**Hand-over after the customer visit: servo motor, shaft height 63**

The customer makes drive components on its own lines, with its own toolroom, and sells to builders of packaging and handling machines. It needs a three-phase permanent-magnet synchronous servo motor for belt-driven axes. Volume is 20,000 a year. It is a middle-priced product: cost matters, but field failures cost more.

**Rating:** 6 Nm at stall, 3.7 Nm at 4500 rpm, 18 Nm peak, in 40 °C air without a fan. The customer's drive has a 600 V DC link and gives 9 A steady, 27 A peak. The drive does the stopping, so no holding brake is needed.

**Mounting:** flange with the pilot and hole circle of IEC 60072 FF130 (pilot 110 j6, four 9 mm holes on a 130 mm circle). Plain shaft end 24 k6 x 50 with an M8 centre thread. It carries a 2 kg pulley and a 700 N belt pull at mid-length. Bearings should last 20,000 h at that load and full speed.

**Room:** motors stand side by side at 140 mm pitch, and nothing may reach more than 63 mm below the shaft. Stay within 115 mm above the shaft axis and 250 mm behind the mounting face, whichever way the outlets point, cable plugs excluded. Mass up to 8.5 kg.

**Cables:** power through an M23 x 1 plug. Feedback through one shielded RJ45 cable with 24 V and 100 Mbit/s, in the customer's push-pull hood for a 25 mm square nose. The drive wants shaft position to at least 20 bits a turn, and winding temperature. Fitters must be able to turn each outlet by hand through at least 240°, and it must then withstand a 30 N tug.

**Environment:** dust and splashing water, IP64. The shaft seal must be replaceable without opening the motor.

The designer's answer:

**Torque inside a 126 mm square**

The shaft height leaves me 63 mm from the axis to the outside. I take a 70 mm stator bore and a 50 mm stack. The peak asks for 18 / (2π × 0.035² × 0.05) = 47 kPa of shear at the bore, and stall for 16 kPa. That is high but reasonable for strong magnets and a still-air motor.

Length decides the winding. A distributed winding needs perhaps 30 mm of overhang at each end. Coils wound round single teeth need 10.8 mm. The difference would add 38 mm, and the feedback socket turned rearward would then end 264 mm behind the face, over the limit. So I use twelve teeth, 10 mm wide, and eight poles.

The drive sets the turns. Each tooth gets 45 turns of 0.95 mm wire, four coils in series per phase, in star. With a winding factor of 0.866, a skew factor of 0.966 and an estimated 0.82 mWb per pole, the voltage is 4.44 × 66.7 Hz × 180 × 0.866 × 0.966 × 0.00082 × √3 = 63 V per 1000 rpm. That is 284 V at 4500 rpm, against the 424 V that a 600 V link can make. At an estimated 0.92 Nm/A, stall takes 6.5 A; the peak takes 21 A as the teeth near saturation. Thirty turns would need 9.8 A at stall, which the drive can't hold. Sixty would make 379 V and leave little for resistance and inductance.

I leave the stack exposed as the outer wall. A separate shell would add a casting and put a joint in the path of the heat. The stack is 100 sheets of 0.5 mm M400-50A, stamped with an insulating coat, gauged to height and welded along the corner reliefs. At two million sheets a year, a progressive die is the obvious tool.

**A rotor that stays quiet and in one piece**

Sixteen neodymium magnets sit on a 60 mm core in two rows, 7.5° apart. Twelve teeth and eight poles cog every 15°, so half a period of skew cancels the main ripple. The core is fifty 1 mm sheets of DC01, where the flux is steady, bonded in two packs. The keyed tab sits half the skew off a pole, so turning the rear pack over sets the skew with one die.

At 4500 rpm a magnet pulls outward with 0.0135 × 0.032 × 471² = 96 N. Glue carries that, and a 0.25 mm glass band backs it up. The gap from magnet to stator is 1.0 mm, of which 0.75 mm stays clear outside the band. A steel disc at each end of the core takes balancing putty.

**The belt pull**

The front bearing is a 6305, centred 22.5 mm behind the face; the rear is a 6204 at 124 mm. Belt and pulley weight together make 720 N acting 25 mm in front, so the front bearing carries 720 × 149 / 101.5 = 1060 N. The shaft there sees 720 × 47.5 / 1534 mm³ = 22 MPa in bending, and even tripled for notches, 67 MPa is easy for C45, with a bending fatigue strength of some 250 MPa.

The front bearing locates the shaft and is clamped by a keeper plate with four M4 screws. The rear one floats under a 125 N wave washer, with an O-ring in its seat against creep. The 6305 is 62 mm across and pushes the keeper's screws outward toward the coil ends, so the front ring is 27 mm long and holds the stack clear of them. A 6205 would save 5 mm of that, but falls short on life.

A hardened 100Cr6 sleeve runs under the lip seal, and its nose is the pulley's shoulder. The seal goes in from the front, over a 20° lead-in, so it can be changed with the motor closed.

**Castings and the closing of the motor**

Flange, front ring, rear shield and encoder cover are die-cast A380, drafted, with about 0.6 mm left where they are machined. I could put flange and ring in one casting, but then the stator would have no front clamp of its own until the rotor is in. As two pieces, four M5 x 70 screws first hold ring, stack and rear shield together as a finished stator. The flange with the complete rotor then slides in on a fixture, and four M5 x 100 and four M5 x 25 screws close it.

The rear shield is wired while it lies open. The three phase leads end in a plug latched in a moulded guard, which also keeps them off the rotor. The stator plugs itself in as it goes on. The earth lead has its own screw in the rear shield. A ring-shaped FR4 board joins the twelve coils.

**Feedback through one cable**

An optical encoder with 2048 sine periods sits on a 1:10 taper in the shaft's tail, drawn in by an M5 screw. A spring-steel flexure stops its body turning. A Pt1000 lies on one coil end.

An electronics box in line behind the cover would be 83 mm long and end at 178 + 83 = 261 mm. I stand it on a tower over the encoder instead, where it can also swivel. It is zinc, which casts thin walls and screens the board. The board is screwed to the lid and slides out with it for service. The harness lies in a spare loop round the encoder, then rises through the hollow swivel.

An M4 set screw locks the swivel. At 0.6 Nm on top of its locking patch's drag, still to be measured, it presses with about 0.6 / (0.2 × 0.004) = 750 N and holds 0.2 × 750 × (10 + 12) mm = 3.3 Nm. A 30 N tug at the socket's rim makes 1.8 Nm. The power outlet is a bought M23 elbow with a friction swivel.

**Check against the brief**

- Torque and speed: voltage and current fit the drive by calculation. The thermal rating is to be tested. At stall the wire carries 6.5 / 0.709 = 9.2 A/mm², and at 0.68 Ω a phase the copper makes 3 × 6.5² × 0.68 = 86 W cold and 120 W at 120 °C. Whether casing and flange shed that with the winding 80 K over the air must first be worked out; if not, the stack must grow.
- Bearing life: met for fatigue on the basic figure, not shown for the grease, whose type has to be chosen and life worked out at the bearings' running heat. For the 6305 in front, (23.4 / 1.06)³ million turns at 4500 rpm is about 40,000 h. A 6205, with (14.8 / 1.06)³ million turns, would give about 10,000 h, half of what is asked.
- Flange and shaft end: met, to the given sizes.
- Width: met. The body is 125.7 mm wide, and the capped signal socket swings within 62.7 mm of its axis.
- Depth below the shaft: met by the stack, not shown for the castings. The bare stack reaches 62.85 mm, and 0.04 mm of paint makes that 62.89 mm. A stack of the full 63 mm would be over the limit by its paint. The flange, front ring and rear shield are cast to 62.85 mm too, and the 0.15 mm left, or 0.11 mm under paint, is less than a usual casting tolerance, so they must shrink.
- Height: met, 103.5 mm above the shaft, at the edge of the signal socket's cap.
- Length: met, 226 mm at most, with the socket turned rearward and capped.
- Mass: met. The pieces sum to about 7.7 kg.
- Outlets: met for range with the cable plugs off, 270° for power and 276° for signal, whose set screw has to be loosened first. The signal outlet has to be turned square to the shaft before the power elbow can use its full range, and with both outlets on one side a mated power plug meets the signal housing before the end of its travel. This stays open: the customer has to accept it and the set screw, or the outlets must move apart and the signal swivel needs a lock that is worked by hand. The signal outlet holds a tug at its rim by calculation; with a hood on, the lever is longer, so that and the power elbow's friction are to be tested.
- IP64: to be tested. O-rings, gaskets, resin and sealant close the motor's own joints; the bought elbow's swivel has to be proven with them.
- Seal change: met.
- Position: 2048 periods give 11 bits; the other 9 must come from interpolation, to be tested. The winding temperature travels on the same cable. The board's circuit, with 24 V supply and 100 Mbit/s link, has yet to be designed. The nose is 25 mm square, as the hood asks.
- Cost: not costed; quotes are needed before release. The shapes suit tooling at 20,000 a year.

The weakest spot is heat in the insulation. The phenolic coil formers suit a winding at 140 °C, but PET slot liners are a 130 °C material and the FR4 board sits close by. The drive's temperature limit must therefore be set at 120 °C on the Pt1000, which leaves 10 K for turns hotter than the one it lies on. The heat run must show that the motor gives its rating below that, and that no turn then passes 130 °C; otherwise liners and board need a 155 °C material. Stall is the hard case: the sensor's phase may be the one without current, while the other two carry 6.5 × √2 × 0.866 = 8.0 A. So each phase needs its own sensor, which isn't in the model yet. The flange is also left bare, so its rim has less protection than the painted castings; it needs a conversion coat, or the customer's consent.

design.py (build123d, millimetres) builds the pieces and their assembly, and ends with product, the parts list, where each made piece names the folder of its shop programs. Its other words: bodies: what moves as one, the first standing still; joins: how the copies of a body hold; joints: a tree, each at 0 in the pose drawn; after: joints that move first; holds_by: the pair that keeps a setting, or hand, or load; flexible: thin and springy; stops: copies that meet at the end of a range; cables: drawn only; order: each copy with the way it comes from, and how far; show: about six seconds of the product at work; stands: false if it is held, hung or bolted down; mounted: what a wall, door or bench holds; in_place: wound, tied or threaded where it sits; carries: the load of its use; yearly: how many are made in a year; spec: the ratings, loads, sizes and flows of such a product; drives: what moves each axis; tools: tool points with their payload. Part 1 of 3:

FILE: design.py
"""Permanent-magnet synchronous servo motor, shaft height 63: 8 poles, 6 Nm at stall, 4500 rpm, with encoder and sensor module."""

import math
from functools import cache

from build123d import *


# Pieces on the motor's axis are drawn with z toward the rear and y up. A station is a distance behind the flange face.
SHAFT_HEIGHT = 63
STOCK, CORED = 0.6, 0.6  # on machined faces of the castings, and off the diameter of a cored hole
DRAFT = math.tan(math.radians(1))
CORE_DRAFT = math.tan(math.radians(2))
PITCH = {2.5: 0.45, 3: 0.5, 4: 0.7, 5: 0.8, 8: 1.25}
CLEAR = {2.5: 2.9, 3: 3.4, 4: 4.5, 5: 5.5}
POINT = math.tan(math.radians(20))  # height of a 140 degree drill's point, per radius
CORD, GLAND_DEEP, GLAND_WIDE = 1.5, 1.15, 2  # all O-rings and their grooves

# Section of the body: a square with barrelled sides and relieved corners
HALF, FLAT, SIDE_SLOPE, SIDE_R = 62.85, 22, 0.1125, 200  # leaves room for the paint within the shaft height
RELIEF, FRONT_RELIEF, RELIEF_R, EDGE_R = 38, 37.3, 10, 2.5
FLANGE_L, RING_L, STACK_L, SHIELD_L, COVER_L = 20, 27, 50, 41, 40
RING_AT = FLANGE_L
STACK_AT = RING_AT + RING_L
SHIELD_AT = STACK_AT + STACK_L
COVER_AT = SHIELD_AT + SHIELD_L
PANEL_FROM, PANEL_TO, PANEL_W, PANEL_DEEP = 8, 30, 40, 0.8  # shallow recess on both sides

# Flange, IEC 60072 FF130
EAR_L, EAR_R = 10, 20.5
PILOT_D, PILOT_L, MOUNT_R, MOUNT_D, MOUNT_SINK = 110, 3.5, 65, 9, 11
RECESS_R, RECESS_AT, BOSS_R, BOSS_AT = 52, 10, 46.5, 3.5
MOUTH_D, MOUTH_AT = 57, 6
WEB, HUB_WALL, RIB_W, RIB_TO = 3.5, 3.3, 3, 22
SPIGOT_D, SPIGOT_L, SPIGOT_WALL, SPIGOT_PLAY, SPIGOT_GROOVE_AT, RING_SEAT = 107.5, 6.5, 3.3, 0.1, 2, 6.8

# Screws of the body: radius and first angle of each set of four
TIE, SHORT, NOTCH = (63, 60), (61, 112), (63, 120)
SINK_D, SINK_DEEP, NOTCH_DEEP = 9.5, 5.5, 16
TIE_L, SHORT_L, NOTCH_L = 100, 25, 70
SHORT_TAP, TIE_TAP, TIE_CORE = 12, 15, 18
DOWEL, DOWEL_D, DOWEL_L, DOWEL_HOLE = (58, 0), 4, 60, 5  # two, opposite each other
KEEPER_SCREW_R, KEEPER_SINK_D, KEEPER_SEAT, KEEPER_SCREW_L = 37, 9.5, 13, 25
BONDED_SEAL, LOCK_WASHER = (4.5, 7, 1), (4.3, 8, 0.5)  # under the keeper screws and the earth screw: bore, outside, thickness

# Bearings and seal: bore, outside, width
FRONT_BEARING, REAR_BEARING, SEAL = (25, 62, 17), (20, 47, 14), (30, 40, 6)
FRONT_BEARING_AT, REAR_BEARING_AT, SEAL_STOP_D = 14, 117, 36
SEAL_TO = MOUTH_AT + SEAL[2]  # the seal goes in from the front, down to a shoulder
SLEEVE_NOSE, SLEEVE_LEAD, SLEEVE_EDGE = 27.3, 20, 0.2  # lead-in for the seal to DIN 3760; the nose is the shaft end's shoulder, in the flange's plane
CREEP_GROOVE_AT = REAR_BEARING_AT + (REAR_BEARING[2] - GLAND_WIDE) / 2  # an O-ring keeps the floating bearing from creeping in its warm seat
KEEPER_AT = FRONT_BEARING_AT + FRONT_BEARING[2]
KEEPER_W, KEEPER_R, KEEPER_BORE, KEEPER_T, KEEPER_NIP = 65, 12, 52, 4, 0.2
WAVES, WAVE_GAP, WAVE_FREE, WAVE_T, WAVE_BORE, WAVE_D, WAVE_SUNK = 4, 2.5, 3.7, 0.45, 39, 46, 0.3

# Shaft: end 24 k6 x 50 to IEC 60072, centre hole DIN 332 DR M8
END_D, END_L, CENTRE_TAP, CENTRE_D, CENTRE_SINK = 24, 50, 19, 8.4, 12.2
COLLAR_D, CORE_BORE, NECK_D, TAIL_AT = 33, 30, 26, 139
CLIP_GROOVE_D, CLIP_GROOVE_W, CLIP_T = 19, 1.3, 1.2  # DIN 471
TAPER_D, TAPER_L, TAPER, TAIL_TAP = 9.25, 10, 0.1, 24  # encoder seat 1:10
TIGHT, SLEEVE_BORE, GLUE = 0.02, 24.98, 0.04  # of the press fit on the knurl; 0.03 tight on its seat; a glue line
CLIP_AT = REAR_BEARING_AT + REAR_BEARING[2]

# Rotor
POLES, ROW_L, ROW_SKEW, ROTOR_SHEET = 8, 25, 7.5, 1
CORE_D, KEY_W, KEY_H, LIGHT_R, LIGHT_D = 60, 1.6, 0.8, 22.5, 7
TAB_W, TAB_H, KEYWAY_W, KEYWAY_DEEP = 2.9, 1.2, 3, 1.5  # the tab lies half the skew off a pole, and the rear pack goes on turned over
MAGNET_H, MAGNET_EDGE, MAGNET_PLAY, BAND_T = 4, 1.3, 0.1, 0.25
DISC_D, DISC_T, DISC_HOLE_R, DISC_HOLE_D = 58, 2, 23, 3
DISC_TIGHT = 0.08  # nothing but its fit holds the rear disc
DISC_BORE = CORE_BORE + TIGHT - DISC_TIGHT
CORE_AT = STACK_AT + STACK_L / 2 - ROW_L
CORE_TO = CORE_AT + 2 * ROW_L
KEYWAY_TO = CORE_TO + DISC_T + 5

# Stator; a tooth's sizes run along its own middle line
TEETH, STATOR_SHEET, BORE_D = 12, 0.5, 70
TOOTH_W, SLOT_FROM, SLOT_TO, SLOT_MOUTH, SLOT_R = 10, 36.5, 49, 3, 0.5
HALF_PITCH = 180 / TEETH
TOOTH_ANGLES = [HALF_PITCH * (2 * k + 1) for k in range(TEETH)]
LINER_T, LINER_OVER, LINER_LIP = 0.25, 3, 3.3  # the lip covers the whole tooth tip
WEDGE_T, WEDGE_WEB, WEDGE_LAP, WEDGE_OVER, WEDGE_PLAY = 0.8, 1.2, 2.8, 7, 0.02  # its wings lap both lips, and its web parts the two phases
COIL_FROM, COIL_TO = 37.6, 48.45
FORMER_BASE, FORMER_WALL, FORMER_H, GUARD_H, GUARD_FROM = 4, 1.8, 12, 8.4, 35
TURNS, COIL_GAP, WIRE_D, COIL_END = 45, 0.9, 0.95, (46, 4.5)
LINK_BOARD_D, LINK_BOARD_BORE, BOARD_T, COIL_HOLE, PHASE_HOLE = 104, 66, 1.6, 1.3, 1.8
LINK_BOARD_AT = SHIELD_AT + FORMER_H
SENSOR, SENSOR_AT, SENSOR_WAY = (6, 4, 1.8), 40.8, 6  # it lies on the rear end of the first coil

# Plug of the three phases, and the guard that carries it and shuts the leads off from the rotor
PHASE_R, PHASE_ANGLE, PHASE_PITCH, PHASE_PIN = 42, 30, 6.35, (1.6, 8)
PHASE_PLUG, PHASE_BASE, PHASE_NOSE, PHASE_BARB, PHASE_PLAY, PHASE_WIRES = (20, 7, 11), 1, 1.1, 0.5, 0.15, 5
PHASE_LATCH, PHASE_SLIT = (2.4, 0.7, 7), 0.5  # the plug's springy arms: width, thickness and root; the gap round each
PHASE_RADII = [PHASE_R + PHASE_PITCH * k for k in (1, 0, -1)]  # U, V, W
GUARD_AT, GUARD_D, GUARD_T, GUARD_BORE, GUARD_TUBE = 113, 102, 1.5, 54.4, (-8, 6.8)
GUARD_SCREWS, GUARD_CUP, GUARD_TAP, GUARD_HOLE = (42, 150), 6.8, 7.5, 5

# Rear shield
SHIELD_FALL, SHIELD_EDGE_R = 7, 2
PAD_W, PAD_L, POWER_AT = 31, 30, 111.5
REAR_WALL, ROOM_D, REAR_HUB_AT, REAR_HOLE_D = 4, 107, 116, 36
REAR_SPIGOT_D, REAR_SPIGOT_L, REAR_GROOVE_AT = 76, 5.5, 1.5
COVER_SCREW_R, COVER_TAP, COVER_SCREW_L, POST_D, POST_H = 46, 8.5, 12, 8.5, 9
EARTH, EARTH_TAP, SENSOR_HOLE, SENSOR_HOLE_D = (40, 70), 8.5, (31.4, HALF_PITCH), 6
LEAD_BORE, LEAD_D, POWER_HOLES, POWER_TAP = 16, 2.4, 22.6, 6
LUG_T, LUG_REACH, LUG_TURN = 0.8, 10, 90  # earth lug
LEAD_BUSH, SENSOR_BUSH, SWIVEL_BUSH = (16.5, 14.5, 9), (6.5, 4.5, 5), (14, 12, 19)  # grommets: outside, bore, length
POST_AT = COVER_AT - REAR_WALL - POST_H

# Encoder and its flexure
ENCODER_D, ENCODER_L, ENCODER_BOSS, ENCODER_SHAFT_D, ENCODER_SCREW_L, ENCODER_SEAT = 50, 23, 1.2, 14, 40, 158
FLEX_T, FLEX_BORE, FLEX_EAR_R, FLEX_HOLE_R, FLEX_PAD, FLEX_TAP = 0.3, 16, 30.5, 20, 8.6, 6.5
FLEX_SIDE, FLEX_LEG, FLEX_SLOT, FLEX_REACH = 27.2, 0.9, 1.2, (21, 17)  # the side legs' place; width of legs and slots; where the slots end along x and y
PLUG_R, PLUG_ANGLE, PLUG_AT, LOOP_R = 20.5, 80, 159, 29  # the harness leaves along a tangent, and lies round the encoder in a spare loop
SENSOR_PLUG, SENSOR_PLUG_R, SENSOR_PLUG_ANGLE, SENSOR_PLUG_AT = (3.6, 2.4, 7), 21.5, -32, 153
FLEX_AT = COVER_AT + REAR_SPIGOT_L
ENCODER_AT = FLEX_AT + FLEX_T

# Encoder cover and its tower
COVER_D, COVER_EDGE_R, COVER_WALL, RIM_D, RIM_L, LUG_L = 73, 12, 2.5, 83, 7, 5
FLUTE_R, FLUTE_FROM, FLUTE_FLOOR, FLUTE_SLOPE = 6, 10, 36, 0.17  # one in each side, deeper toward the rear
SIGNAL_AT, TOWER_TOP, TOWER_W, TOWER_L, TOWER_R, TOWER_TAPER = 163, 66, 40, 30, 3, 6
SWIVEL_D, SWIVEL_PLAY, SWIVEL_L, SWIVEL_BORE, SWIVEL_SEAT = 24, 0.06, 16, 14, 17
SWIVEL_SEAL_D, SWIVEL_STEP, SWIVEL_STEP_PLAY = 22, 9, 0.4  # the O-ring sits on a smaller step, and passes clear of the set screw's hole
STOP_AT, STOP_GROOVE_D, STOP_GROOVE_W, STOP_LAND, SWIVEL_GROOVE_AT = 5.5, 20, 4.4, 10.9, 11.5
STOP_SCREW_L, STOP_BOSS_D, STOP_BOSS_H = 8, 9, 2

# Signal housing, drawn about its swivel: x toward the socket, z up from the tower's top
SIGNAL_ANGLE = 138  # from the rear; it swings as far to the other side
BOX_FROM, BOX_TO, BOX_W, BOX_LIFT, BOX_H, BOX_R, BOX_WALL = -15, 46, 30, 1, 35, 2.5, 2.2
BOX_MID = BOX_LIFT + BOX_H / 2
SOCKET_TO, SOCKET_W, SOCKET_Z, SOCKET_R, SOCKET_BORE = 58.5, 25, 23, 5, 20
NECK_L, NECK_DEEP, NOSE_LEAD = 2.5, 0.9, 0.6  # the hooks of the drive maker's IP67 push-pull RJ45 hood catch in the neck
LID_TOP, LID_BULGE, LID_FOOT = 4, 6.5, 6
LID_SCREWS, LID_SCREW_L, LID_TAP, LID_SEAT = (21, 26), 8, 7, 2.5
GASKET_T, GASKET_SQUEEZED, GASKET_W, GASKET_NOTCH, BOX_LOBE = 1, 0.8, 3, 1.5, 2.7
LID_AT = BOX_FROM - GASKET_SQUEEZED
CARD_FROM, CARD_TO, CARD_W, CARD_Z, CARD_PLAY, RAIL_L, RAIL_W = -14.7, 43.2, 23, 13.6, 0.2, 8, 1.3
CARD_SCREW_AT, CARD_SCREWS, CARD_SCREW_L, CARD_HOLE = -11.5, 17, 6, 2.7  # the board is screwed under two arms of the lid
ARM_TO, ARM_W, ARM_H, ARM_STOCK = -8.2, 5.6, 5.2, 0.4
CARD_TOP = CARD_Z + BOARD_T
JACK, JACK_TO, JACK_LEGS, LEG_HOLE = (21.4, 16, 13.5), 56.5, (15.4, 14.6), 1.6  # RJ45 to IEC 60603-7; its legs: behind the mouth, and apart
JACK_MOUTH, JACK_MOUTH_Z, WELL_AT, JACK_SQUEEZE = (11.9, 6.9), 5, 46.5, 0.12
HEADER, HEADER_AT, PLUG, PLUG_IN, PLUG_DROP = (5.5, 11, 5.5), -9, (9.4, 3.4, 7), 4, 3.2  # of the harness, 14 ways at 1.27; the plug lies along the board
FLAP_W, FLAP_T, FLAP_PLUG, FLAP_STUB, FLAP_WALL = 29, 2.5, 1.8, 8, 1.5

# Power connector, size 1 (M23 x 1), drawn about its swivel: mouth toward -x, z up from the pad
POWER_SWING, FOOT_W, FOOT_T, FOOT_H, ELBOW_NECK, ELBOW_BORE = 135, 28, 3, 9, 18.5, 15
BARREL_Z, BARREL_D, BARREL_FROM, ELBOW_BACK, ELBOW_TOP, UPRIGHT_D = 24, 28, -13, 13.5, 39.5, 25
FOOT_RING, LUG_ANGLE = 18, 30
THREAD_D, THREAD_L, INSERT_D, INSERT_FROM, INSERT_L, PIN_R, PIN_D = 23, 16, 19.5, -19, 12, 5.5, 2
CAP_D, CAP_RIM_L, CAP_SLEEVE_D, CAP_L, CAP_END, CAP_FLUTES = 30.5, 4, 27.5, 17.5, 2.2, 24

# Label and sticker, both left blank
LABEL, LABEL_AT, STICKER_D, STICKER_AT, FILM_T = (25, 40), 62, 20, 10, 0.2


def polar(r, angle):
    return r * math.cos(math.radians(angle)), r * math.sin(math.radians(angle))


def spun(corners, angle):
    """Points or corners, turned about the origin."""
    c, s = polar(1, angle)
    return [(x * c - y * s, x * s + y * c, *rest) for x, y, *rest in corners]


def outline(corners, plane=Plane.XY):
    """The face within corners (x, y) or (x, y, radius)."""
    points, ends = [Vector(*c[:2]) for c in corners], []
    for k, p in enumerate(points):
        r = corners[k][2] if len(corners[k]) > 2 else 0
        a, b = (points[k - 1] - p).normalized(), (points[(k + 1) % len(points)] - p).normalized()
        half = math.radians(a.get_angle(b)) / 2
        ends.append((p + a * (r / math.tan(half)), p + (a + b).normalized() * (r / math.sin(half) - r), p + b * (r / math.tan(half))) if r else (p,))
    edges = []
    for here, after in zip(ends, ends[1:] + ends[:1]):
        edges += [Edge.make_three_point_arc(*here)] if len(here) == 3 else []
        edges.append(Edge.make_line(here[-1], after[0]))
    return plane.from_local_coords(Face(Wire(edges)))


def inset(corners, by):
    """The corners of an anticlockwise outline, moved inward."""
    points, moved = [Vector(*c[:2]) for c in corners], []
    for k, p in enumerate(points):
        a, b = (p - points[k - 1]).normalized(), (points[(k + 1) % len(points)] - p).normalized()
        q = p + Vector(0, 0, 1).cross(a + b) * (by / (1 + a.dot(b)))
        r = corners[k][2] if len(corners[k]) > 2 else 0
        moved.append((q.X, q.Y, r and r - math.copysign(1, a.cross(b).Z) * by))
    return moved


def oblong(w, h, r, x=0, y=0):
    return [(x + i * w / 2, y + j * h / 2, r) for i, j in ((1, -1), (1, 1), (-1, 1), (-1, -1))]


def drafted(corners, wide_at, narrow_at, slope=DRAFT, plane=Plane.XY):
    """A prism that has these corners at one level and narrows toward another."""
    ends = outline(corners, plane.offset(wide_at)), outline(inset(corners, slope * abs(narrow_at - wide_at)), plane.offset(narrow_at))
    return Solid.make_loft([end.outer_wire() for end in ends], ruled=True)


def turned(profile):
    """The solid that a profile of (r, z) or (r, z, radius) sweeps about z."""
    return Solid.revolve(outline(profile, Plane.XZ), 360, Axis.Z)


def peg(d, wide_at, narrow_at, slope=CORE_DRAFT):
    """A drafted round boss or core pin."""
    return turned([(0, wide_at), (d / 2, wide_at), (d / 2 - slope * abs(narrow_at - wide_at), narrow_at), (0, narrow_at)])


def drill_depth(size, deep):
    """How far the tap drill's full diameter goes."""
    return deep + 2 * PITCH[size]


def tapped(size, deep):
    """A blind tapped hole, from z = 0 down."""
    core, end = round(size - PITCH[size], 2) / 2, drill_depth(size, deep)
    return turned([(0, 1), (size / 2, 1), (size / 2, -deep), (core, -deep), (core, -end), (0, -end - core * POINT)])


def dowel_hole():
    """A reamed blind hole, from z = 0 down, and the drill's end beyond it."""
    r, core, deep = DOWEL_D / 2, DOWEL_D / 2 - 0.1, DOWEL_HOLE + 0.5
    return turned([(0, 1), (r + 0.3, 1), (r + 0.3, 0), (r, -0.3), (r, -deep), (core, -deep), (core, -deep - 1), (0, -deep - 1 - core * POINT)])


def gland(d, at):
    """Corners of an O-ring groove in a spigot, toward rising z."""
    return [(d / 2, at), (d / 2 - GLAND_DEEP, at), (d / 2 - GLAND_DEEP, at + GLAND_WIDE), (d / 2, at + GLAND_WIDE)]


def four(quarter):
    return [corner for k in range(4) for corner in spun(quarter, 90 * k)]


def body_section(half=HALF, relief=RELIEF):
    edge = half - SIDE_SLOPE * (relief - FLAT)
    return four([(half, FLAT, SIDE_R), (edge, relief, EDGE_R), (relief, relief, RELIEF_R), (relief, edge, EDGE_R), (FLAT, half, SIDE_R)])


def flange_section():
    corner = (HALF + SIDE_SLOPE * FLAT) / (1 + SIDE_SLOPE)
    return four([(HALF, FLAT, SIDE_R), (corner, corner, EAR_R), (FLAT, HALF, SIDE_R)])


def side_panel(closed_at, open_at):
    """The room of the shallow recess in one side of flange and ring."""
    return drafted(oblong(6, PANEL_W, 0.8, HALF - PANEL_DEEP - 0.3 + 3), open_at, closed_at, 0.015)


FROM_FRONT = Rot(180, 0, 0)


def each(solid, r, angle, count=4):
    """Copies of a solid, evenly spaced on a circle."""
    return [solid.moved(Rot(0, 0, angle + 360 / count * k) * Pos(r, 0)) for k in range(count)]


def flange_front_cores():
    """What the die's front half forms: the recess round the boss, a groove round the seal's seat, and the holes, which are cored undersize."""
    top, seal = -PILOT_L - STOCK - 1, SEAL[1] / 2 - 0.4
    recess = turned([(0, top), (RECESS_R + 0.2, top), (RECESS_R - 0.6, RECESS_AT, 1.5), (BOSS_R + 0.5, RECESS_AT, 1.5), (BOSS_R, BOSS_AT, 0.6),
                     (MOUTH_D / 2, BOSS_AT, 0.5), (MOUTH_D / 2 - 0.3, RECESS_AT, 1.5), (seal + 4.6, RECESS_AT, 1.5), (seal + 4.4, MOUTH_AT, 0.5), (seal, MOUTH_AT), (seal - 0.25, SEAL_TO - STOCK),
                     (SEAL_STOP_D / 2 + 0.1, SEAL_TO - STOCK), (SEAL_STOP_D / 2, FRONT_BEARING_AT + STOCK), (0, FRONT_BEARING_AT + STOCK)])
    sink = peg(SINK_D - CORED, -STOCK, SINK_DEEP - 0.5)
    return [recess, *each(peg(MOUNT_D - CORED, -STOCK, EAR_L), MOUNT_R, 45), *each(sink, *TIE), *each(sink, *SHORT),
            *each(peg(KEEPER_SINK_D - CORED, BOSS_AT, KEEPER_SEAT - 0.5), KEEPER_SCREW_R, 0)]


@cache
def flange_casting():
    hub, hub_end, floor = FRONT_BEARING[1] / 2 + HUB_WALL, KEEPER_AT - KEEPER_NIP + STOCK, BOSS_AT + WEB
    inner, back, spigot_end = SPIGOT_D / 2 - SPIGOT_WALL, FLANGE_L + STOCK, FLANGE_L + SPIGOT_L + STOCK
    seat, clear = FRONT_BEARING[1] / 2 - 0.4, SPIGOT_D / 2 + STOCK + 0.3
    with BuildPart() as casting:
        add(drafted(flange_section(), -STOCK, EAR_L))
        add(drafted(body_section(relief=FRONT_RELIEF), -STOCK, back))
        add([peg(PILOT_D + 2 * STOCK, -STOCK, -PILOT_L - STOCK), peg(SPIGOT_D + 2 * STOCK, back, spigot_end, DRAFT)])
        add(each(side_panel(PANEL_FROM, FLANGE_L + 1), 0, 0, 2), mode=Mode.SUBTRACT)
        # hollow back with the bearing's hub, bosses and ribs
        add(turned([(0, floor), (BOSS_R - WEB, floor, 1.5), (BOSS_R - WEB + 0.4, RECESS_AT + WEB, 2), (inner - 0.4, RECESS_AT + WEB, 1.5), (inner, spigot_end), (0, spigot_end)]), mode=Mode.SUBTRACT)
        add(turned([(0, floor - 0.5), (hub + 2, floor - 0.5), (hub + 2, floor), (hub + 0.5, floor, 1), (hub, hub_end), (seat, hub_end), (seat - 0.4, FRONT_BEARING_AT + STOCK, 0.5),
                    (0, FRONT_BEARING_AT + STOCK)]))
        add(each(drafted([(-5, -6.6), (BOSS_R - KEEPER_SCREW_R - 1.5, -6.6), (BOSS_R - KEEPER_SCREW_R - 1.5, 6.6), (-5, 6.6)], floor - 0.5, RECESS_AT + WEB + 2, CORE_DRAFT), KEEPER_SCREW_R, 0))
        add(each(drafted([(-5, -5), (5.2, -5, 4.8), (5.2, 5, 4.8), (-5, 5)], RECESS_AT + WEB, hub_end, CORE_DRAFT), KEEPER_SCREW_R, 0))
        add(each(drafted(oblong(inner - hub + 3, RIB_W + 0.8, 0), RECESS_AT + 1, RIB_TO, CORE_DRAFT), (inner + hub + 1) / 2, 0, 8))
        add(each(drafted(oblong(BOSS_R - hub, RIB_W + 1.1, 0), floor - 0.5, RECESS_AT + 1, CORE_DRAFT), (BOSS_R + hub) / 2 - 1, 45))
        # pockets that take the thickness out of the sides and corners
        side = [(HALF - 3.8, -22, 1.5), (HALF - 3.8, 17, 1.5), (math.sqrt(clear**2 - 17**2) + 0.3, 17, 1.5), (clear + 0.2, 7, 20), (clear + 0.2, -8, 20), (math.sqrt(clear**2 - 22**2) + 0.3, -22, 1.5)]
        add(each(drafted(side, back, WEB, 0.025), 0, 0), mode=Mode.SUBTRACT)
        add(each(drafted(oblong(12.2, 7, 3.3), back, WEB + 1, CORE_DRAFT), clear + 6.1, NOTCH[1]), mode=Mode.SUBTRACT)
        add(each(drafted(oblong(4.6, 9, 2.2), back + 1, WEB + 1, 1.2 * DRAFT), clear + 2.8, 45 - 11.2), mode=Mode.SUBTRACT)
        for angle, floor_at in ((TIE[1] - 6.5, WEB + 1), (TIE[1] + 2.5, SINK_DEEP + WEB)):
            add(each(peg(4.4, back + 1, floor_at, DRAFT), clear + 2.3, angle), mode=Mode.SUBTRACT)
        for side in (1, -1):
            add(each(peg(5, EAR_L + 1, WEB + 1), MOUNT_R + 4, 45 + 8 * side), mode=Mode.SUBTRACT)
        screw = peg(CLEAR[5] - CORED, back, SINK_DEEP - 0.5, DRAFT)
        add(each(screw, *TIE) + each(screw, *SHORT) + each(peg(CLEAR[4] - CORED, hub_end, KEEPER_SEAT - 0.5, DRAFT), KEEPER_SCREW_R, 0), mode=Mode.SUBTRACT)
        add(flange_front_cores(), mode=Mode.SUBTRACT)
    return casting.part


def make_flange_shield():
    spigot, spigot_end, hub_end = (SPIGOT_D - SPIGOT_PLAY) / 2, FLANGE_L + SPIGOT_L, KEEPER_AT - KEEPER_NIP
    seat, seal = FRONT_BEARING[1] / 2, SEAL[1] / 2
    with BuildPart() as flange:
        add(flange_casting())
        # face and pilot, 110 j6
        add(turned([(0, -10), (90, -10), (90, 0), (PILOT_D / 2, 0), (PILOT_D / 2, 0.5 - PILOT_L), (PILOT_D / 2 - 0.5, -PILOT_L), (0, -PILOT_L)]), mode=Mode.SUBTRACT)
        add(turned([(0, MOUTH_AT - 1), (seal + 0.4, MOUTH_AT - 1), (seal + 0.4, MOUTH_AT), (seal, MOUTH_AT + 0.7), (seal, SEAL_TO), (0, SEAL_TO)]), mode=Mode.SUBTRACT)  # seat of the seal, H8
        # back face, spigot with its groove, hub and bearing seat
        add(turned([(90, 40), (90, FLANGE_L), (spigot, FLANGE_L), *gland(2 * spigot, FLANGE_L + SPIGOT_GROOVE_AT), (spigot, spigot_end - 1), (spigot - 0.5, spigot_end),
                    (45, spigot_end), (45, hub_end), (seat + 0.5, hub_end), (seat, hub_end - 0.5), (seat, FRONT_BEARING_AT),
                    (seat - 4.5, FRONT_BEARING_AT), (seat - 4.5, FRONT_BEARING_AT - 0.7), (0, FRONT_BEARING_AT - 0.7), (0, 40)]), mode=Mode.SUBTRACT)  # the shoulder keeps clear of the inner ring
        with PolarLocations(MOUNT_R, 4, 45), Locations(FROM_FRONT):
            CounterSinkHole(MOUNT_D / 2, MOUNT_SINK / 2, FLANGE_L, 90)
        with Locations(*PolarLocations(TIE[0], 4, TIE[1]), *PolarLocations(SHORT[0], 4, SHORT[1])), Locations(FROM_FRONT):
            CounterBoreHole(CLEAR[5] / 2, SINK_D / 2, SINK_DEEP, FLANGE_L + 1)
        with PolarLocations(KEEPER_SCREW_R, 4), Locations(FROM_FRONT):
            CounterBoreHole(CLEAR[4] / 2, KEEPER_SINK_D / 2, KEEPER_SEAT, KEEPER_AT + 1)
    return flange.part


def ring_cores():
    """What the die's rear half forms: the bore, a pocket in each side, and the holes, which are cored undersize."""
    back = RING_L + STOCK
    with BuildPart() as pockets:
        add(each(drafted(oblong(20, 44, 2.5, HALF - 4 - 10, -4), back, RING_SEAT, CORE_DRAFT), 0, 0))
        add(each(dowel_boss(RING_SEAT - 1, back + 1), *DOWEL, 2), mode=Mode.SUBTRACT)
        add(peg(SPIGOT_D + 0.2, back, -STOCK, 0.03))
    screw = peg(CLEAR[5] - CORED, back, -STOCK, DRAFT)
    return [pockets.part, *each(screw, *TIE), *each(screw, *NOTCH), *each(peg(5 - PITCH[5] - CORED, back, -STOCK, DRAFT), *SHORT)]


def dowel_boss(root, top):
    return drafted(oblong(14, 8.4, 3.8, 2.6), root, top)


def screw_notches():
    """Open notches for the heads of the four screws that hold the stator together."""
    x, y = polar(*NOTCH)
    return each(drafted(oblong(20, 20, SINK_D / 2 + 0.2, x + SINK_D / 2 + 0.25 - 10, y - SINK_D / 2 - 0.25 + 10), -1, NOTCH_DEEP), 0, 0)


@cache
def ring_casting():
    with BuildPart() as casting:
        add(drafted(body_section(relief=FRONT_RELIEF), RING_L + STOCK, -STOCK))
        add(screw_notches(), mode=Mode.SUBTRACT)
        add(each(side_panel(PANEL_TO - RING_AT, -1), 0, 0, 2), mode=Mode.SUBTRACT)
        add(ring_cores(), mode=Mode.SUBTRACT)
    return casting.part


def make_front_ring():
    bore = SPIGOT_D / 2
    with BuildPart() as ring:
        add(ring_casting())
        add(turned([(0, -5), (90, -5), (90, 0), (bore + 0.6, 0), (bore, 0.6), (bore, RING_SEAT + 0.5), (0, RING_SEAT + 0.5)]), mode=Mode.SUBTRACT)  # seat of the flange's spigot
        split(bisect_by=Plane.XY.offset(RING_L), keep=Keep.BOTTOM)
        with Locations(*PolarLocations(TIE[0], 4, TIE[1]), *PolarLocations(NOTCH[0], 4, NOTCH[1])):
            Hole(CLEAR[5] / 2, RING_L + 1)
        with PolarLocations(SHORT[0], 4, SHORT[1]), Locations(FROM_FRONT):
            CounterBoreHole((5 - PITCH[5]) / 2, 5 / 2, SHORT_TAP, RING_L + 1)  # M5
        with PolarLocations(DOWEL[0], 2, DOWEL[1]), Locations((0, 0, RING_L)):
            add(dowel_hole(), mode=Mode.SUBTRACT)
    return ring.part


def shield_skin():
    """The body's section, falling in an arc toward the rear."""
    sections = []
    for z in (-STOCK, (SHIELD_L - STOCK) / 2, SHIELD_L):
        run = z + STOCK
        fall = 1.2 * DRAFT * run + (SHIELD_FALL - 1.2 * DRAFT * (SHIELD_L + STOCK)) * (run / (SHIELD_L + STOCK)) ** 2
        sections.append(outline(body_section(HALF - fall, RELIEF - 1.2 * DRAFT * run), Plane.XY.offset(z)).outer_wire())
    skin = Solid.make_loft(sections)
    return skin.fillet(SHIELD_EDGE_R, skin.faces().sort_by(Axis.Z)[-1].edges())


def room_section(side, boss, relief, r):
    """The inside of the rear shield: it follows the skin, and goes round a screw boss beside each corner relief."""
    x, y = polar(*TIE)
    half = [(side, x - boss, r / 2), (y - boss, x - boss, r), (y - boss, relief, 1)]
    return four([*half, (relief, relief, RELIEF_R + 3.5), *[(b, a, c) for a, b, c in half[::-1]]])


def shield_front_cores():
    """What the die's front half forms: the room round the rear bearing's hub, with ribs and posts, and leads for the tapped holes."""
    floor, hub_at, seat_end = SHIELD_L - REAR_WALL, REAR_HUB_AT - SHIELD_AT, REAR_BEARING_AT + REAR_BEARING[2] + WAVE_GAP - SHIELD_AT
    seat, hub = REAR_BEARING[1] / 2 - 0.4, REAR_BEARING[1] / 2 + HUB_WALL
    sections = (room_section(HALF - 4, 4.1, RELIEF - 4, 4), -STOCK), (room_section(HALF - SHIELD_FALL - 3.05, 4.8, RELIEF - 4.9, 2), floor)
    with BuildPart() as room:
        add(Solid.make_loft([outline(corners, Plane.XY.offset(z)).outer_wire() for corners, z in sections], ruled=True))
        add(turned([(hub + 2, floor + 1), (hub + 2, floor), (hub + 0.6, floor, 1), (hub, hub_at), (seat, hub_at), (seat - 0.4, seat_end - STOCK, 0.5), (REAR_HOLE_D / 2 + 0.3, seat_end - STOCK),
                    (REAR_HOLE_D / 2 + 0.2, floor + 1)]), mode=Mode.SUBTRACT)
        add(peg(REAR_HOLE_D + 0.4, floor - 0.2, SHIELD_L + STOCK))
        add(each(dowel_boss(floor + 1, -1).moved(Pos(0.4, 0)), *DOWEL, 2), mode=Mode.SUBTRACT)
        add([drafted(oblong(7.4, 14, 3.2, side * POWER_HOLES / 2, ROOM_D / 2 - 0.8 + 7), floor + 1, -1) for side in (1, -1)], mode=Mode.SUBTRACT)
        add(each(drafted(oblong(ROOM_D / 2 - hub + 2, RIB_W + 1, 0), floor + 0.5, hub_at + 4, CORE_DRAFT), (ROOM_D / 2 + hub) / 2, 45), mode=Mode.SUBTRACT)
        add(each(drafted(oblong(POST_D + 6, POST_D, POST_D / 2 - 0.1), floor + 0.5, floor - POST_H, CORE_DRAFT), COVER_SCREW_R + 3, 45), mode=Mode.SUBTRACT)
        post = peg(POST_D + 0.5, floor + 0.5, floor - POST_H - STOCK)
        add(each(post, *EARTH, 1) + each(post, *GUARD_SCREWS, 2), mode=Mode.SUBTRACT)
    lead = peg(5 - PITCH[5] - CORED, -STOCK, TIE_CORE, DRAFT)
    return [room.part, *each(lead, *TIE), *each(lead, *NOTCH)]


@cache
def shield_casting():
    spigot, face, end = REAR_SPIGOT_D / 2, SHIELD_L + STOCK, SHIELD_L + REAR_SPIGOT_L + STOCK
    with BuildPart() as casting:
        add(shield_skin())
        add(drafted(oblong(PAD_W + 1, 14, 1.5, 0, HALF + STOCK + 0.3 - 7), -STOCK, PAD_L))  # seat of the power connector
        # seat, spigot and posts for the encoder and its cover
        add(turned([(0, SHIELD_L - 1), (COVER_SCREW_R + 5, SHIELD_L - 1), (COVER_SCREW_R + 4.8, face), (spigot + STOCK, face, 0.5), (spigot + STOCK - 0.15, end), (spigot - SPIGOT_WALL, end),
                    (spigot - SPIGOT_WALL - 0.3, face, 0.8), (0, face)]))
        add(each(drafted(oblong(POST_D + 2, POST_D - 0.5, POST_D / 2 - 0.4), face, end, CORE_DRAFT), FLEX_EAR_R + 1, 0, 2))
        add(shield_front_cores(), mode=Mode.SUBTRACT)
        add(each(peg(4 - PITCH[4] - CORED, face, face - COVER_TAP), COVER_SCREW_R, 45), mode=Mode.SUBTRACT)
    return casting.part


def make_rear_shield():
    spigot, end = (REAR_SPIGOT_D - SPIGOT_PLAY) / 2, SHIELD_L + REAR_SPIGOT_L
    seat, hub_at, seat_end = REAR_BEARING[1] / 2 + 0.005, REAR_HUB_AT - SHIELD_AT, REAR_BEARING_AT + REAR_BEARING[2] + WAVE_GAP - SHIELD_AT
    post_at = POST_AT - SHIELD_AT
    with BuildPart() as shield:
        add(shield_casting())
        split(bisect_by=Plane.XY, keep=Keep.TOP)
        split(bisect_by=Plane.XZ.offset(-HALF), keep=Keep.TOP)
        # the floating bearing's seat with its O-ring groove, and the cover's spigot
        add(turned([(0, hub_at - 1), (seat + 1.5, hub_at - 1), (seat, hub_at + 0.5), (seat, seat_end), (0, seat_end)]), mode=Mode.SUBTRACT)
        add(peg(REAR_BEARING[1] + 2 * GLAND_DEEP, CREEP_GROOVE_AT - SHIELD_AT, CREEP_GROOVE_AT + GLAND_WIDE - SHIELD_AT, 0), mode=Mode.SUBTRACT)
        add(turned([(0, end + 5), (0, end), (spigot - 0.58, end), (spigot, end - 1), *gland(2 * spigot, SHIELD_L + REAR_GROOVE_AT)[::-1], (spigot, SHIELD_L), (90, SHIELD_L), (90, end + 5)]), mode=Mode.SUBTRACT)
        # holes
        with Locations(*PolarLocations(TIE[0], 4, TIE[1]), *PolarLocations(NOTCH[0], 4, NOTCH[1])), Locations(FROM_FRONT):
            add(tapped(5, TIE_TAP), mode=Mode.SUBTRACT)
        with PolarLocations(DOWEL[0], 2, DOWEL[1]), Locations(FROM_FRONT):
            add(dowel_hole(), mode=Mode.SUBTRACT)
        for (r, angle), count, hole in ((EARTH, 1, tapped(4, EARTH_TAP)), (GUARD_SCREWS, 2, tapped(3, GUARD_TAP))):
            with PolarLocations(r, count, angle), Locations(Pos(0, 0, post_at) * FROM_FRONT):
                Cylinder(POST_D / 2 + 1.5, 2, align=(Align.CENTER, Align.CENTER, Align.MIN), mode=Mode.SUBTRACT)
                add(hole, mode=Mode.SUBTRACT)
        with PolarLocations(COVER_SCREW_R, 4, 45), Locations((0, 0, SHIELD_L)):
            add(tapped(4, COVER_TAP), mode=Mode.SUBTRACT)
        with PolarLocations(FLEX_EAR_R, 2), Locations((0, 0, end)):
            add(tapped(3, FLEX_TAP), mode=Mode.SUBTRACT)
        with Locations((*polar(*SENSOR_HOLE), SHIELD_L)):
            Hole(SENSOR_HOLE_D / 2, REAR_WALL + 3)
        with Locations(Pos(0, HALF, POWER_AT - SHIELD_AT) * Rot(-90, 0, 0)):
            Hole(LEAD_BORE / 2, 14)
            with GridLocations(POWER_HOLES, POWER_HOLES, 2, 2):
                add(tapped(3, POWER_TAP), mode=Mode.SUBTRACT)
    return shield.part


TOWER = Pos(0, TOWER_TOP, SIGNAL_AT - COVER_AT) * Rot(-90, 0, 0)  # in the cover: the middle of the tower's top, z up
STOP_SCREW = Pos(0, TOWER_TOP - STOP_AT, COVER_L)  # and the root of the boss for the swivel's set screw


def flutes(wall=0):
    """The flute in each side of the cover, or the wall that follows it inside."""
    lean = math.degrees(math.atan(FLUTE_SLOPE))
    return each(peg(2 * (FLUTE_R + wall), -wall, COVER_L, 0).moved(Pos(0, 0, FLUTE_FROM) * Rot(0, -lean, 0) * Pos(FLUTE_R, 0)), FLUTE_FLOOR, 0, 2)


def cover_room():
    """What the die's core forms."""
    r, seat = COVER_D / 2 - COVER_WALL, REAR_SPIGOT_D / 2 - 0.4
    room = turned([(0, -STOCK), (seat, -STOCK), (seat - 0.3, REAR_SPIGOT_L), (r + 0.5, REAR_SPIGOT_L + 3), (r - 0.4, COVER_L - COVER_WALL, COVER_EDGE_R - COVER_WALL), (0, COVER_L - COVER_WALL)])
    return room.cut(*flutes(COVER_WALL - 0.5))


def tower_core():
    """What the slide forms inside the tower."""
    upper, lower, step, end = SWIVEL_D / 2 - 0.35, SWIVEL_SEAL_D / 2 - 0.35, STOCK - SWIVEL_STEP - SWIVEL_STEP_PLAY, COVER_D / 2 - TOWER_TOP - 8
    return turned([(0, STOCK), (upper, STOCK), (upper - 0.25, step), (lower, step), (lower - 0.025 * (step - end), end), (0, end)]).moved(TOWER)


@cache
def cover_casting():
    r, front = COVER_D / 2, SIGNAL_AT - COVER_AT - TOWER_L / 2
    cup = turned([(0, -STOCK), (RIM_D / 2, -STOCK), (RIM_D / 2 - 0.2, RIM_L - 1, 1), (r + 0.6, RIM_L + 2, 1.5), (r - 0.2, COVER_L, COVER_EDGE_R), (0, COVER_L)])
    with BuildPart() as tower:
        # narrower at the front, and drafted upward
        for y, less in ((r - 2 * COVER_EDGE_R, 0), (TOWER_TOP + STOCK, 1)):
            w = TOWER_W / 2 + 0.6 - less
            half = [(w - TOWER_TAPER, front - 1.4 + less, TOWER_R + 4), (w, front + TOWER_L / 2 + 3, TOWER_R + 4), (w - 0.4, COVER_L, TOWER_R)]
            add(outline(half + [(-x, z, c) for x, z, c in half[::-1]], Plane.XZ.offset(-y)))
        loft(ruled=True)
        for side in (1, -1):  # pockets in its back
            for w, inward, deep in ((6.2, 6.6, 6), (3.2, 4.8, 11.8)):
                add(drafted(oblong(w, TOWER_TOP - 3.5, 1.2, side * (TOWER_W / 2 - inward), (TOWER_TOP - 3.5) / 2), COVER_L + 0.5, COVER_L - deep, CORE_DRAFT), mode=Mode.SUBTRACT)
    with BuildPart() as casting:
        add([cup, tower.part])
        add(peg(STOP_BOSS_D, -1, STOP_BOSS_H).moved(STOP_SCREW))
        add(each(drafted(oblong(POST_D + 6.5, POST_D + 0.5, POST_D / 2), -STOCK, LUG_L, CORE_DRAFT), COVER_SCREW_R - 3, 45))
        add([cover_room(), tower_core(), *flutes()], mode=Mode.SUBTRACT)
    return casting.part


def make_encoder_cover():
    seat, bore, lower, step = REAR_SPIGOT_D / 2, SWIVEL_D / 2, SWIVEL_SEAL_D / 2, -SWIVEL_STEP - SWIVEL_STEP_PLAY
    with BuildPart() as cover:
        add(cover_casting())
        add(turned([(0, -5), (60, -5), (60, 0), (seat + 0.5, 0), (seat, 0.5), (seat, REAR_SPIGOT_L + 0.3), (0, REAR_SPIGOT_L + 0.3)]), mode=Mode.SUBTRACT)
        with PolarLocations(COVER_SCREW_R, 4, 45):
            Hole(CLEAR[4] / 2, LUG_L + 1)
        with Locations(TOWER):
            add(turned([(0, 5), (30, 5), (30, 0), (bore + 0.6, 0), (bore, -0.6), (bore, step), (lower + 0.6, step), (lower, step - 1.04),
                        (lower, -SWIVEL_SEAT), (0, -SWIVEL_SEAT)]), mode=Mode.SUBTRACT)  # the swivel's seat
        with Locations(STOP_SCREW):
            Hole(2, TOWER_L / 2 - bore + 2)  # M4, for the swivel's set screw
    return cover.part


def crowned(w, h, r, z):
    """A section across the signal housing, drafted from its middle toward both sides."""
    drop = 1.2 * DRAFT * w / 2
    return [(0, z - h / 2), (w / 2, z - h / 2 + drop, r), (w / 2, z + h / 2 - drop, r), (0, z + h / 2), (-w / 2, z + h / 2 - drop, r), (-w / 2, z - h / 2 + drop, r)]


def box_mouth(wall, lobe, r=1.3, lobe_r=2.2):
    """The opening between housing and lid, with a lobe in each corner for a screw."""
    w, h, y, z = BOX_W / 2 - wall, BOX_H / 2 - wall, LID_SCREWS[0] / 2 - lobe, LID_SCREWS[1] / 2 - lobe
    quarter = [(w, z, r), (y, z, lobe_r), (y, h, r)]
    half = quarter + [(-a, b, r) for a, b, r in quarter[::-1]]
    return [(a, b + BOX_MID, r) for a, b, r in half + spun(half, 180)]


def box_room():
    """What the rear slide forms, with the guides for the board's front corners."""
    end = BOX_TO - BOX_WALL - 0.3
    with BuildPart() as room:
        add(drafted(box_mouth(BOX_WALL, BOX_LOBE), BOX_FROM - STOCK, end, 0.8 * DRAFT, Plane.YZ))
        for side in (1, -1):
            for z in (CARD_Z - CARD_PLAY - 1.15, CARD_Z + BOARD_T + CARD_PLAY + 1.15):
                add(drafted(oblong(5, 2.3, 0, side * (CARD_W / 2 - RAIL_W + 2.5), z), end + 0.1, end - RAIL_L, DRAFT, Plane.YZ), mode=Mode.SUBTRACT)
    return room.part


def socket_room():
    """What the front slide forms: the well for the jack's seal and the window for the jack."""
    with BuildPart() as room:
        add(drafted(oblong(SOCKET_BORE + 0.2, SOCKET_BORE + 0.2, 3, 0, SOCKET_Z), SOCKET_TO, WELL_AT, DRAFT, Plane.YZ))
        add(drafted(oblong(JACK[1] + 1, JACK[2] + 1, 0.5, 0, CARD_TOP + JACK[2] / 2), WELL_AT, BOX_TO - BOX_WALL - 0.3, CORE_DRAFT, Plane.YZ))
    return room.part


def swivel_core():
    """What the lower slide forms."""
    return peg(SWIVEL_BORE + 0.4, -SWIVEL_L, BOX_LIFT + BOX_WALL + 1, 1.2 * DRAFT)


@cache
def box_casting():
    with BuildPart() as casting:
        extrude(outline(crowned(BOX_W, BOX_H, BOX_R, BOX_MID), Plane.YZ.offset(BOX_FROM - STOCK)), BOX_TO - BOX_FROM + STOCK, (1, 0, 0))
        # the front wall's draft
        extrude(outline([(BOX_FROM - 1, -BOX_W), (BOX_TO - 1.2 * DRAFT * BOX_W, -BOX_W), (BOX_TO, 0), (BOX_TO - 1.2 * DRAFT * BOX_W, BOX_W), (BOX_FROM - 1, BOX_W)]), BOX_H + 5, (0, 0, 1), mode=Mode.INTERSECT)
        # the socket: a neck for the hood's hooks, and a lead-in for its seal
        nose = crowned(SOCKET_W, SOCKET_W, SOCKET_R, SOCKET_Z)
        extrude(outline(inset(nose, NECK_DEEP), Plane.YZ.offset(BOX_TO - 1)), NECK_L + 1, (1, 0, 0))
        extrude(outline(nose, Plane.YZ.offset(BOX_TO + NECK_L)), SOCKET_TO - NOSE_LEAD - BOX_TO - NECK_L, (1, 0, 0))
        add(drafted(nose, SOCKET_TO - NOSE_LEAD, SOCKET_TO, 0.6, Plane.YZ))
        upper, lower = SWIVEL_D / 2 + 0.4, SWIVEL_SEAL_D / 2 + 0.4
        add(turned([(0, -SWIVEL_L), (lower, -SWIVEL_L), (lower, -SWIVEL_STEP - 0.5), (upper, -SWIVEL_STEP - 0.3), (upper, -0.6), (upper + 1.8, -0.3), (upper + 1.8, BOX_LIFT + 1), (0, BOX_LIFT + 1)]))
        # the groove on whose floor the swivel's set screw clamps, and the land that stops it both ways
        floor, w = STOP_GROOVE_D / 2, STOP_GROOVE_W / 2
        track = turned([(floor, -STOP_AT - w), (upper + 0.4, -STOP_AT - w - 0.25), (upper + 0.4, w + 0.25 - STOP_AT), (floor, w - STOP_AT)])
        add(track - drafted(oblong(SWIVEL_D, STOP_LAND, 0, -SWIVEL_D / 2), 0, -SWIVEL_L, 0), mode=Mode.SUBTRACT)
        for room in (box_room(), socket_room(), swivel_core()):
            add(room, mode=Mode.SUBTRACT)
    return casting.part


def make_signal_housing():
    upper, r = (SWIVEL_D - SWIVEL_PLAY) / 2, (SWIVEL_SEAL_D - SPIGOT_PLAY) / 2
    with BuildPart() as box:
        add(box_casting())
        split(bisect_by=Plane.YZ.offset(BOX_FROM), keep=Keep.TOP)
        # the swivel's shoulder, journal and O-ring groove
        add(turned([(20, 0), (upper, 0), (upper, -SWIVEL_STEP), (r, -SWIVEL_STEP), *gland(2 * r, -SWIVEL_GROOVE_AT - GLAND_WIDE)[::-1],
                    (r, 0.6 - SWIVEL_L), (r - 0.6, -SWIVEL_L), (r - 0.6, -SWIVEL_L - 1), (20, -SWIVEL_L - 1)]), mode=Mode.SUBTRACT)
        with Locations(Pos(BOX_FROM, 0, BOX_MID) * Rot(0, -90, 0)), GridLocations(*LID_SCREWS[::-1], 2, 2):
            add(tapped(2.5, LID_TAP), mode=Mode.SUBTRACT)
    return box.part


def lid_back(less):
    """All that lies before the lid's arched back, or before a surface inside it."""
    low, high = BOX_LIFT - 1, BOX_LIFT + BOX_H + 1
    with BuildPart() as back:
        with BuildSketch(Plane.XZ):
            with BuildLine():
                arch = ThreePointArc((less - LID_FOOT, low), (less - LID_BULGE, BOX_MID), (less - LID_TOP, high))
                Polyline(arch @ 1, (5, high), (5, low), arch @ 0)
            make_face()
        extrude(amount=BOX_W, both=True)
    return back.part


def lid_room():
    """What the die's core forms, round the roots of the two arms."""
    with BuildPart() as room:
        add(drafted(box_mouth(BOX_WALL, 3.6), 0, -LID_BULGE, CORE_DRAFT, Plane.YZ))
        add(lid_back(1.8), mode=Mode.INTERSECT)
        for side in (1, -1):
            root = oblong(ARM_W + 4.6, ARM_H + ARM_STOCK + 0.6, 0.8, side * (CARD_SCREWS / 2 + 2), CARD_TOP + (ARM_H - ARM_STOCK) / 2)
            add(drafted(root, -LID_BULGE, 0, CORE_DRAFT, Plane.YZ), mode=Mode.SUBTRACT)
    return room.part


@cache
def lid_casting():
    """Drawn with its joint face on x = 0."""
    with BuildPart() as lid:
        add(drafted(crowned(BOX_W, BOX_H, BOX_R, BOX_MID), 0, -LID_BULGE - 2, 1.5 * DRAFT, Plane.YZ))
        add(lid_back(0), mode=Mode.INTERSECT)
        add(lid_room(), mode=Mode.SUBTRACT)
        # a pad in each corner lands on the housing and limits the gasket's squeeze
        y, z, w, h = LID_SCREWS[0] / 2, LID_SCREWS[1] / 2, BOX_W / 2 - 0.2, BOX_H / 2 - 0.5
        pad = [(w, z - 1.3, 0), (w, h, BOX_R - 0.2), (y - 1.3, h, 0), (y - 1.3, z + 1.8, 0), (y + 1.8, z - 1.3, 0)]
        for i, j in ((1, 1), (-1, 1), (-1, -1), (1, -1)):
            add(drafted([(i * a, BOX_MID + j * b, r) for a, b, r in pad][::i * j], 0, GASKET_SQUEEZED, CORE_DRAFT, Plane.YZ))
        with Locations(Pos(0, 0, BOX_MID) * Rot(0, -90, 0)), GridLocations(*LID_SCREWS[::-1], 2, 2):
            add(peg(CLEAR[2.5] + 0.3, -GASKET_SQUEEZED, 0), mode=Mode.SUBTRACT)
            add(peg(CLEAR[2.5] + 0.2, LID_SEAT, 0), mode=Mode.SUBTRACT)
            add(peg(5.6, LID_BULGE + 2, LID_SEAT), mode=Mode.SUBTRACT)
        # the arms carry the board, cool it and earth the cable's screen
        for side in (1, -1):
            add(drafted(oblong(ARM_W, ARM_H + ARM_STOCK, 0.3, side * CARD_SCREWS / 2, CARD_TOP + (ARM_H - ARM_STOCK) / 2), 0, ARM_TO - LID_AT, 1.2 * DRAFT, Plane.YZ))
    return lid.part


def make_signal_lid():
    with BuildPart() as lid:
        add(lid_casting())
        # the board's seat and its two M2.5 holes
        with Locations((CARD_FROM - 0.2 - LID_AT, 0, CARD_TOP)):
            Box(BOX_W, BOX_W, 1, align=(Align.MIN, Align.CENTER, Align.MAX), mode=Mode.SUBTRACT)
        with Locations((CARD_SCREW_AT - LID_AT, 0, CARD_TOP)), GridLocations(0, CARD_SCREWS, 1, 2):
            Hole(2.5 / 2, ARM_H + 0.5)
    return lid.part

def gasket_corners():
    """Outside and inside of the lid's gasket, which passes inside the screws and pads."""
    return box_mouth(0.1, GASKET_NOTCH, 0.5, GASKET_NOTCH), box_mouth(GASKET_W + 0.2, GASKET_NOTCH + GASKET_W + 0.1, 0.6)


def make_lid_gasket():
    outside, inside = gasket_corners()
    with BuildPart() as gasket:
        with BuildSketch():
            add(outline(outside))
            add(outline(inside), mode=Mode.SUBTRACT)
        extrude(amount=GASKET_T)
    return gasket.part


def make_socket_cap():
    """Drawn with the face that lies on the socket's rim on z = 0."""
    rim, stub = oblong(SOCKET_BORE + 0.6, SOCKET_BORE + 0.6, 3.2), oblong(JACK_MOUTH[0] + 0.4, JACK_MOUTH[1] + 0.4, 0.8 + FLAP_WALL, 0, CARD_TOP + JACK_MOUTH_Z - SOCKET_Z)
    with BuildPart() as cap:
        add(drafted(oblong(FLAP_W, FLAP_W, 5), 0, FLAP_T, CORE_DRAFT))
        for corners, length in ((rim, FLAP_PLUG), (stub, FLAP_STUB)):  # a rim in the well and a stub in the jack
            add(drafted(corners, 0, -length))
            add(drafted(inset(corners, FLAP_WALL - 0.2), -length, 0, CORE_DRAFT), mode=Mode.SUBTRACT)
    return cap.part


def jack_seal_room():
    """The way through the jack's seal."""
    return drafted(oblong(JACK[1] - 0.1, JACK[2] - 0.1, 0.5, 0, CARD_TOP + JACK[2] / 2), 0, JACK_TO - WELL_AT, 0.5 * DRAFT)


def make_jack_seal():
    """A sleeve that seals and steadies the jack in its well; drawn free, its inner end on z = 0."""
    side, low, high = SOCKET_BORE / 2, SOCKET_Z - SOCKET_BORE / 2, SOCKET_Z + SOCKET_BORE / 2
    side, low, high = side + JACK_SQUEEZE * (side - JACK[1] / 2), low - JACK_SQUEEZE * (CARD_TOP - low), high + JACK_SQUEEZE * (high - CARD_TOP - JACK[2])
    corners = oblong(2 * side, high - low, 3.1, 0, (high + low) / 2)
    with BuildPart() as seal:
        add(drafted(corners, JACK_TO - WELL_AT, 1, 0.5 * DRAFT))
        add(drafted(inset(corners, 0.5 * DRAFT * (JACK_TO - WELL_AT - 1)), 1, 0, 0.6))
        add(jack_seal_room(), mode=Mode.SUBTRACT)
    return seal.part


def make_interface_board():
    with BuildPart() as board:
        with BuildSketch():
            add(outline(oblong(CARD_TO - CARD_FROM, CARD_W, 1, (CARD_TO + CARD_FROM) / 2)))
            with Locations((JACK_TO - JACK_LEGS[0], 0)), GridLocations(0, JACK_LEGS[1], 1, 2):
                Circle(LEG_HOLE / 2, mode=Mode.SUBTRACT)
            with Locations((CARD_SCREW_AT, 0)), GridLocations(0, CARD_SCREWS, 1, 2):
                Circle(CARD_HOLE / 2, mode=Mode.SUBTRACT)
        extrude(amount=BOARD_T)
    return board.part


def make_network_jack():
    """RJ45 to IEC 60603-7, its mouth on x = 0."""
    with BuildPart() as jack:
        Box(*JACK, align=(Align.MAX, Align.CENTER, Align.MIN))
        fillet(jack.edges().filter_by(Axis.X).group_by(Axis.Z)[-1], 1)
        with Locations((-JACK_LEGS[0], 0)), GridLocations(0, JACK_LEGS[1], 1, 2):
            add(peg(LEG_HOLE - 0.3, 0, -BOARD_T - 1, 0))
        with BuildSketch(Plane.YZ):
            with Locations((0, JACK_MOUTH_Z)):
                Rectangle(*JACK_MOUTH)
            with Locations((0, 9.5)):
                Rectangle(6.2, 2.4)
                Rectangle(4.1, 5)
        extrude(amount=-14, mode=Mode.SUBTRACT)
    return jack.part


def plug_section(size):
    """A keyed section: one corner is cut."""
    x, y = size[0] / 2, size[1] / 2
    return outline([(x, -y), (x, y - 1), (x - 1, y), (-x, y), (-x, -y)])


def make_harness_socket():
    """A right-angle header that hangs under z = 0, its mouth on x = 0."""
    with BuildPart() as socket:
        Box(*HEADER, align=(Align.MAX, Align.CENTER, Align.MAX))
        extrude(plug_section(PLUG).moved(Pos(-PLUG_IN, 0, -PLUG_DROP) * Plane.YZ.location), PLUG_IN, (1, 0, 0), mode=Mode.SUBTRACT)
    return socket.part


def make_plug(size):
    """A keyed crimp plug, its nose on z = 0."""
    with BuildPart() as plug:
        extrude(plug_section(size), size[2], (0, 0, 1))
    return plug.part


def sector(r0, r1, z0, z1, middle, angle):
    """A part of a ring about z."""
    return Solid.revolve(outline([(r0, z0), (r1, z0), (r1, z1), (r0, z1)], Plane.XZ), angle, Axis.Z).rotate(Axis.Z, middle - angle / 2)


def make_connector_foot():
    neck = ELBOW_NECK / 2 + 0.03
    with BuildPart() as foot:
        add(drafted(oblong(FOOT_W, FOOT_W, 2), 0, FOOT_T + 2.5, 0))
        add(drafted(oblong(FOOT_W, FOOT_W, 2), FOOT_T + 2.5, FOOT_H, 0.35))
        with GridLocations(POWER_HOLES + 4, POWER_HOLES + 4, 2, 2):
            add(drafted(oblong(10, 10, 3), FOOT_H + 1, FOOT_T, 0), mode=Mode.SUBTRACT)
        with GridLocations(POWER_HOLES, POWER_HOLES, 2, 2):
            Hole(CLEAR[3] / 2, FOOT_H)
        # the swivel's seat, the track of its stop and the O-ring's groove
        add(turned([(0, 0), (ELBOW_BORE / 2, 0), (ELBOW_BORE / 2, FOOT_T - 1), (neck, FOOT_T - 1), (neck, FOOT_H), (0, FOOT_H)]), mode=Mode.SUBTRACT)
        add(sector(neck - 1, neck + 1.2, FOOT_H - 2, FOOT_H, 180, 2 * POWER_SWING + LUG_ANGLE), mode=Mode.SUBTRACT)
        add(peg(FOOT_RING + CORD + GLAND_WIDE, 0, GLAND_DEEP, 0) - peg(FOOT_RING + CORD - GLAND_WIDE, 0, GLAND_DEEP, 0), mode=Mode.SUBTRACT)
    return foot.part


def elbow_section(x, top, crest, side, low, keel):
    """The faceted back of the elbow, across x."""
    half = [(keel, low), (side, BARREL_Z - 3), (side, top - side + crest - 2), (crest, top)]
    return outline(half + [(-y, z) for y, z in half[::-1]], Plane.YZ.offset(x)).outer_wire()


def make_connector_elbow():
    r, mouth = BARREL_D / 2, BARREL_FROM - THREAD_L
    along = Pos(0, 0, BARREL_Z) * Rot(0, 90, 0)
    with BuildPart() as elbow:
        add(turned([(0, FOOT_T - 0.95), (ELBOW_NECK / 2, FOOT_T - 0.95), (ELBOW_NECK / 2, FOOT_H + 0.05), (UPRIGHT_D / 2 - 1.7, FOOT_H + 0.05), (UPRIGHT_D / 2, FOOT_H + 3), (UPRIGHT_D / 2, BARREL_Z - 1), (0, BARREL_Z - 1)]))
        add(sector(ELBOW_NECK / 2 - 1, ELBOW_NECK / 2 + 1.1, FOOT_H - 1.9, FOOT_H + 0.5, 180, LUG_ANGLE))  # stop
        with Locations(along):
            add(turned([(0, mouth), (THREAD_D / 2 - 0.6, mouth), (THREAD_D / 2, mouth + 0.6), (THREAD_D / 2, BARREL_FROM), (r, BARREL_FROM, 0.5), (r, 0, 1), (r - 3, 8), (0, 8)]))
        back = Solid.make_loft([elbow_section(BARREL_FROM + 0.5, BARREL_Z + r - 1.2, 5, r - 1.5, FOOT_H + 4, 4), elbow_section(ELBOW_BACK, ELBOW_TOP, 9, r - 0.5, FOOT_H + 2, 7)], ruled=True)
        add(back.fillet(1, back.edges().filter_by(lambda edge: edge.center().X > BARREL_FROM + 1)))
        # the way of the leads, and the insert's seat
        add(peg(ELBOW_BORE, 0, BARREL_Z + 5, 0), mode=Mode.SUBTRACT)
        with Locations(along):
            seat = INSERT_FROM + INSERT_L
            add(turned([(0, mouth), (INSERT_D / 2, mouth), (INSERT_D / 2, seat), (INSERT_D / 2 - 1, seat), (INSERT_D / 2 - 1, 9), (0, 9)]), mode=Mode.SUBTRACT)
    return elbow.part


def make_contact_insert():
    """Its pins point to -z."""
    with BuildPart() as insert:
        Cylinder(INSERT_D / 2, INSERT_L, align=(Align.CENTER, Align.CENTER, Align.MIN))
        with PolarLocations(PIN_R, 6):
            add(turned([(0, -8), (PIN_D / 2, -8, 0.8), (PIN_D / 2, 0), (0, 0)]))
    return insert.part
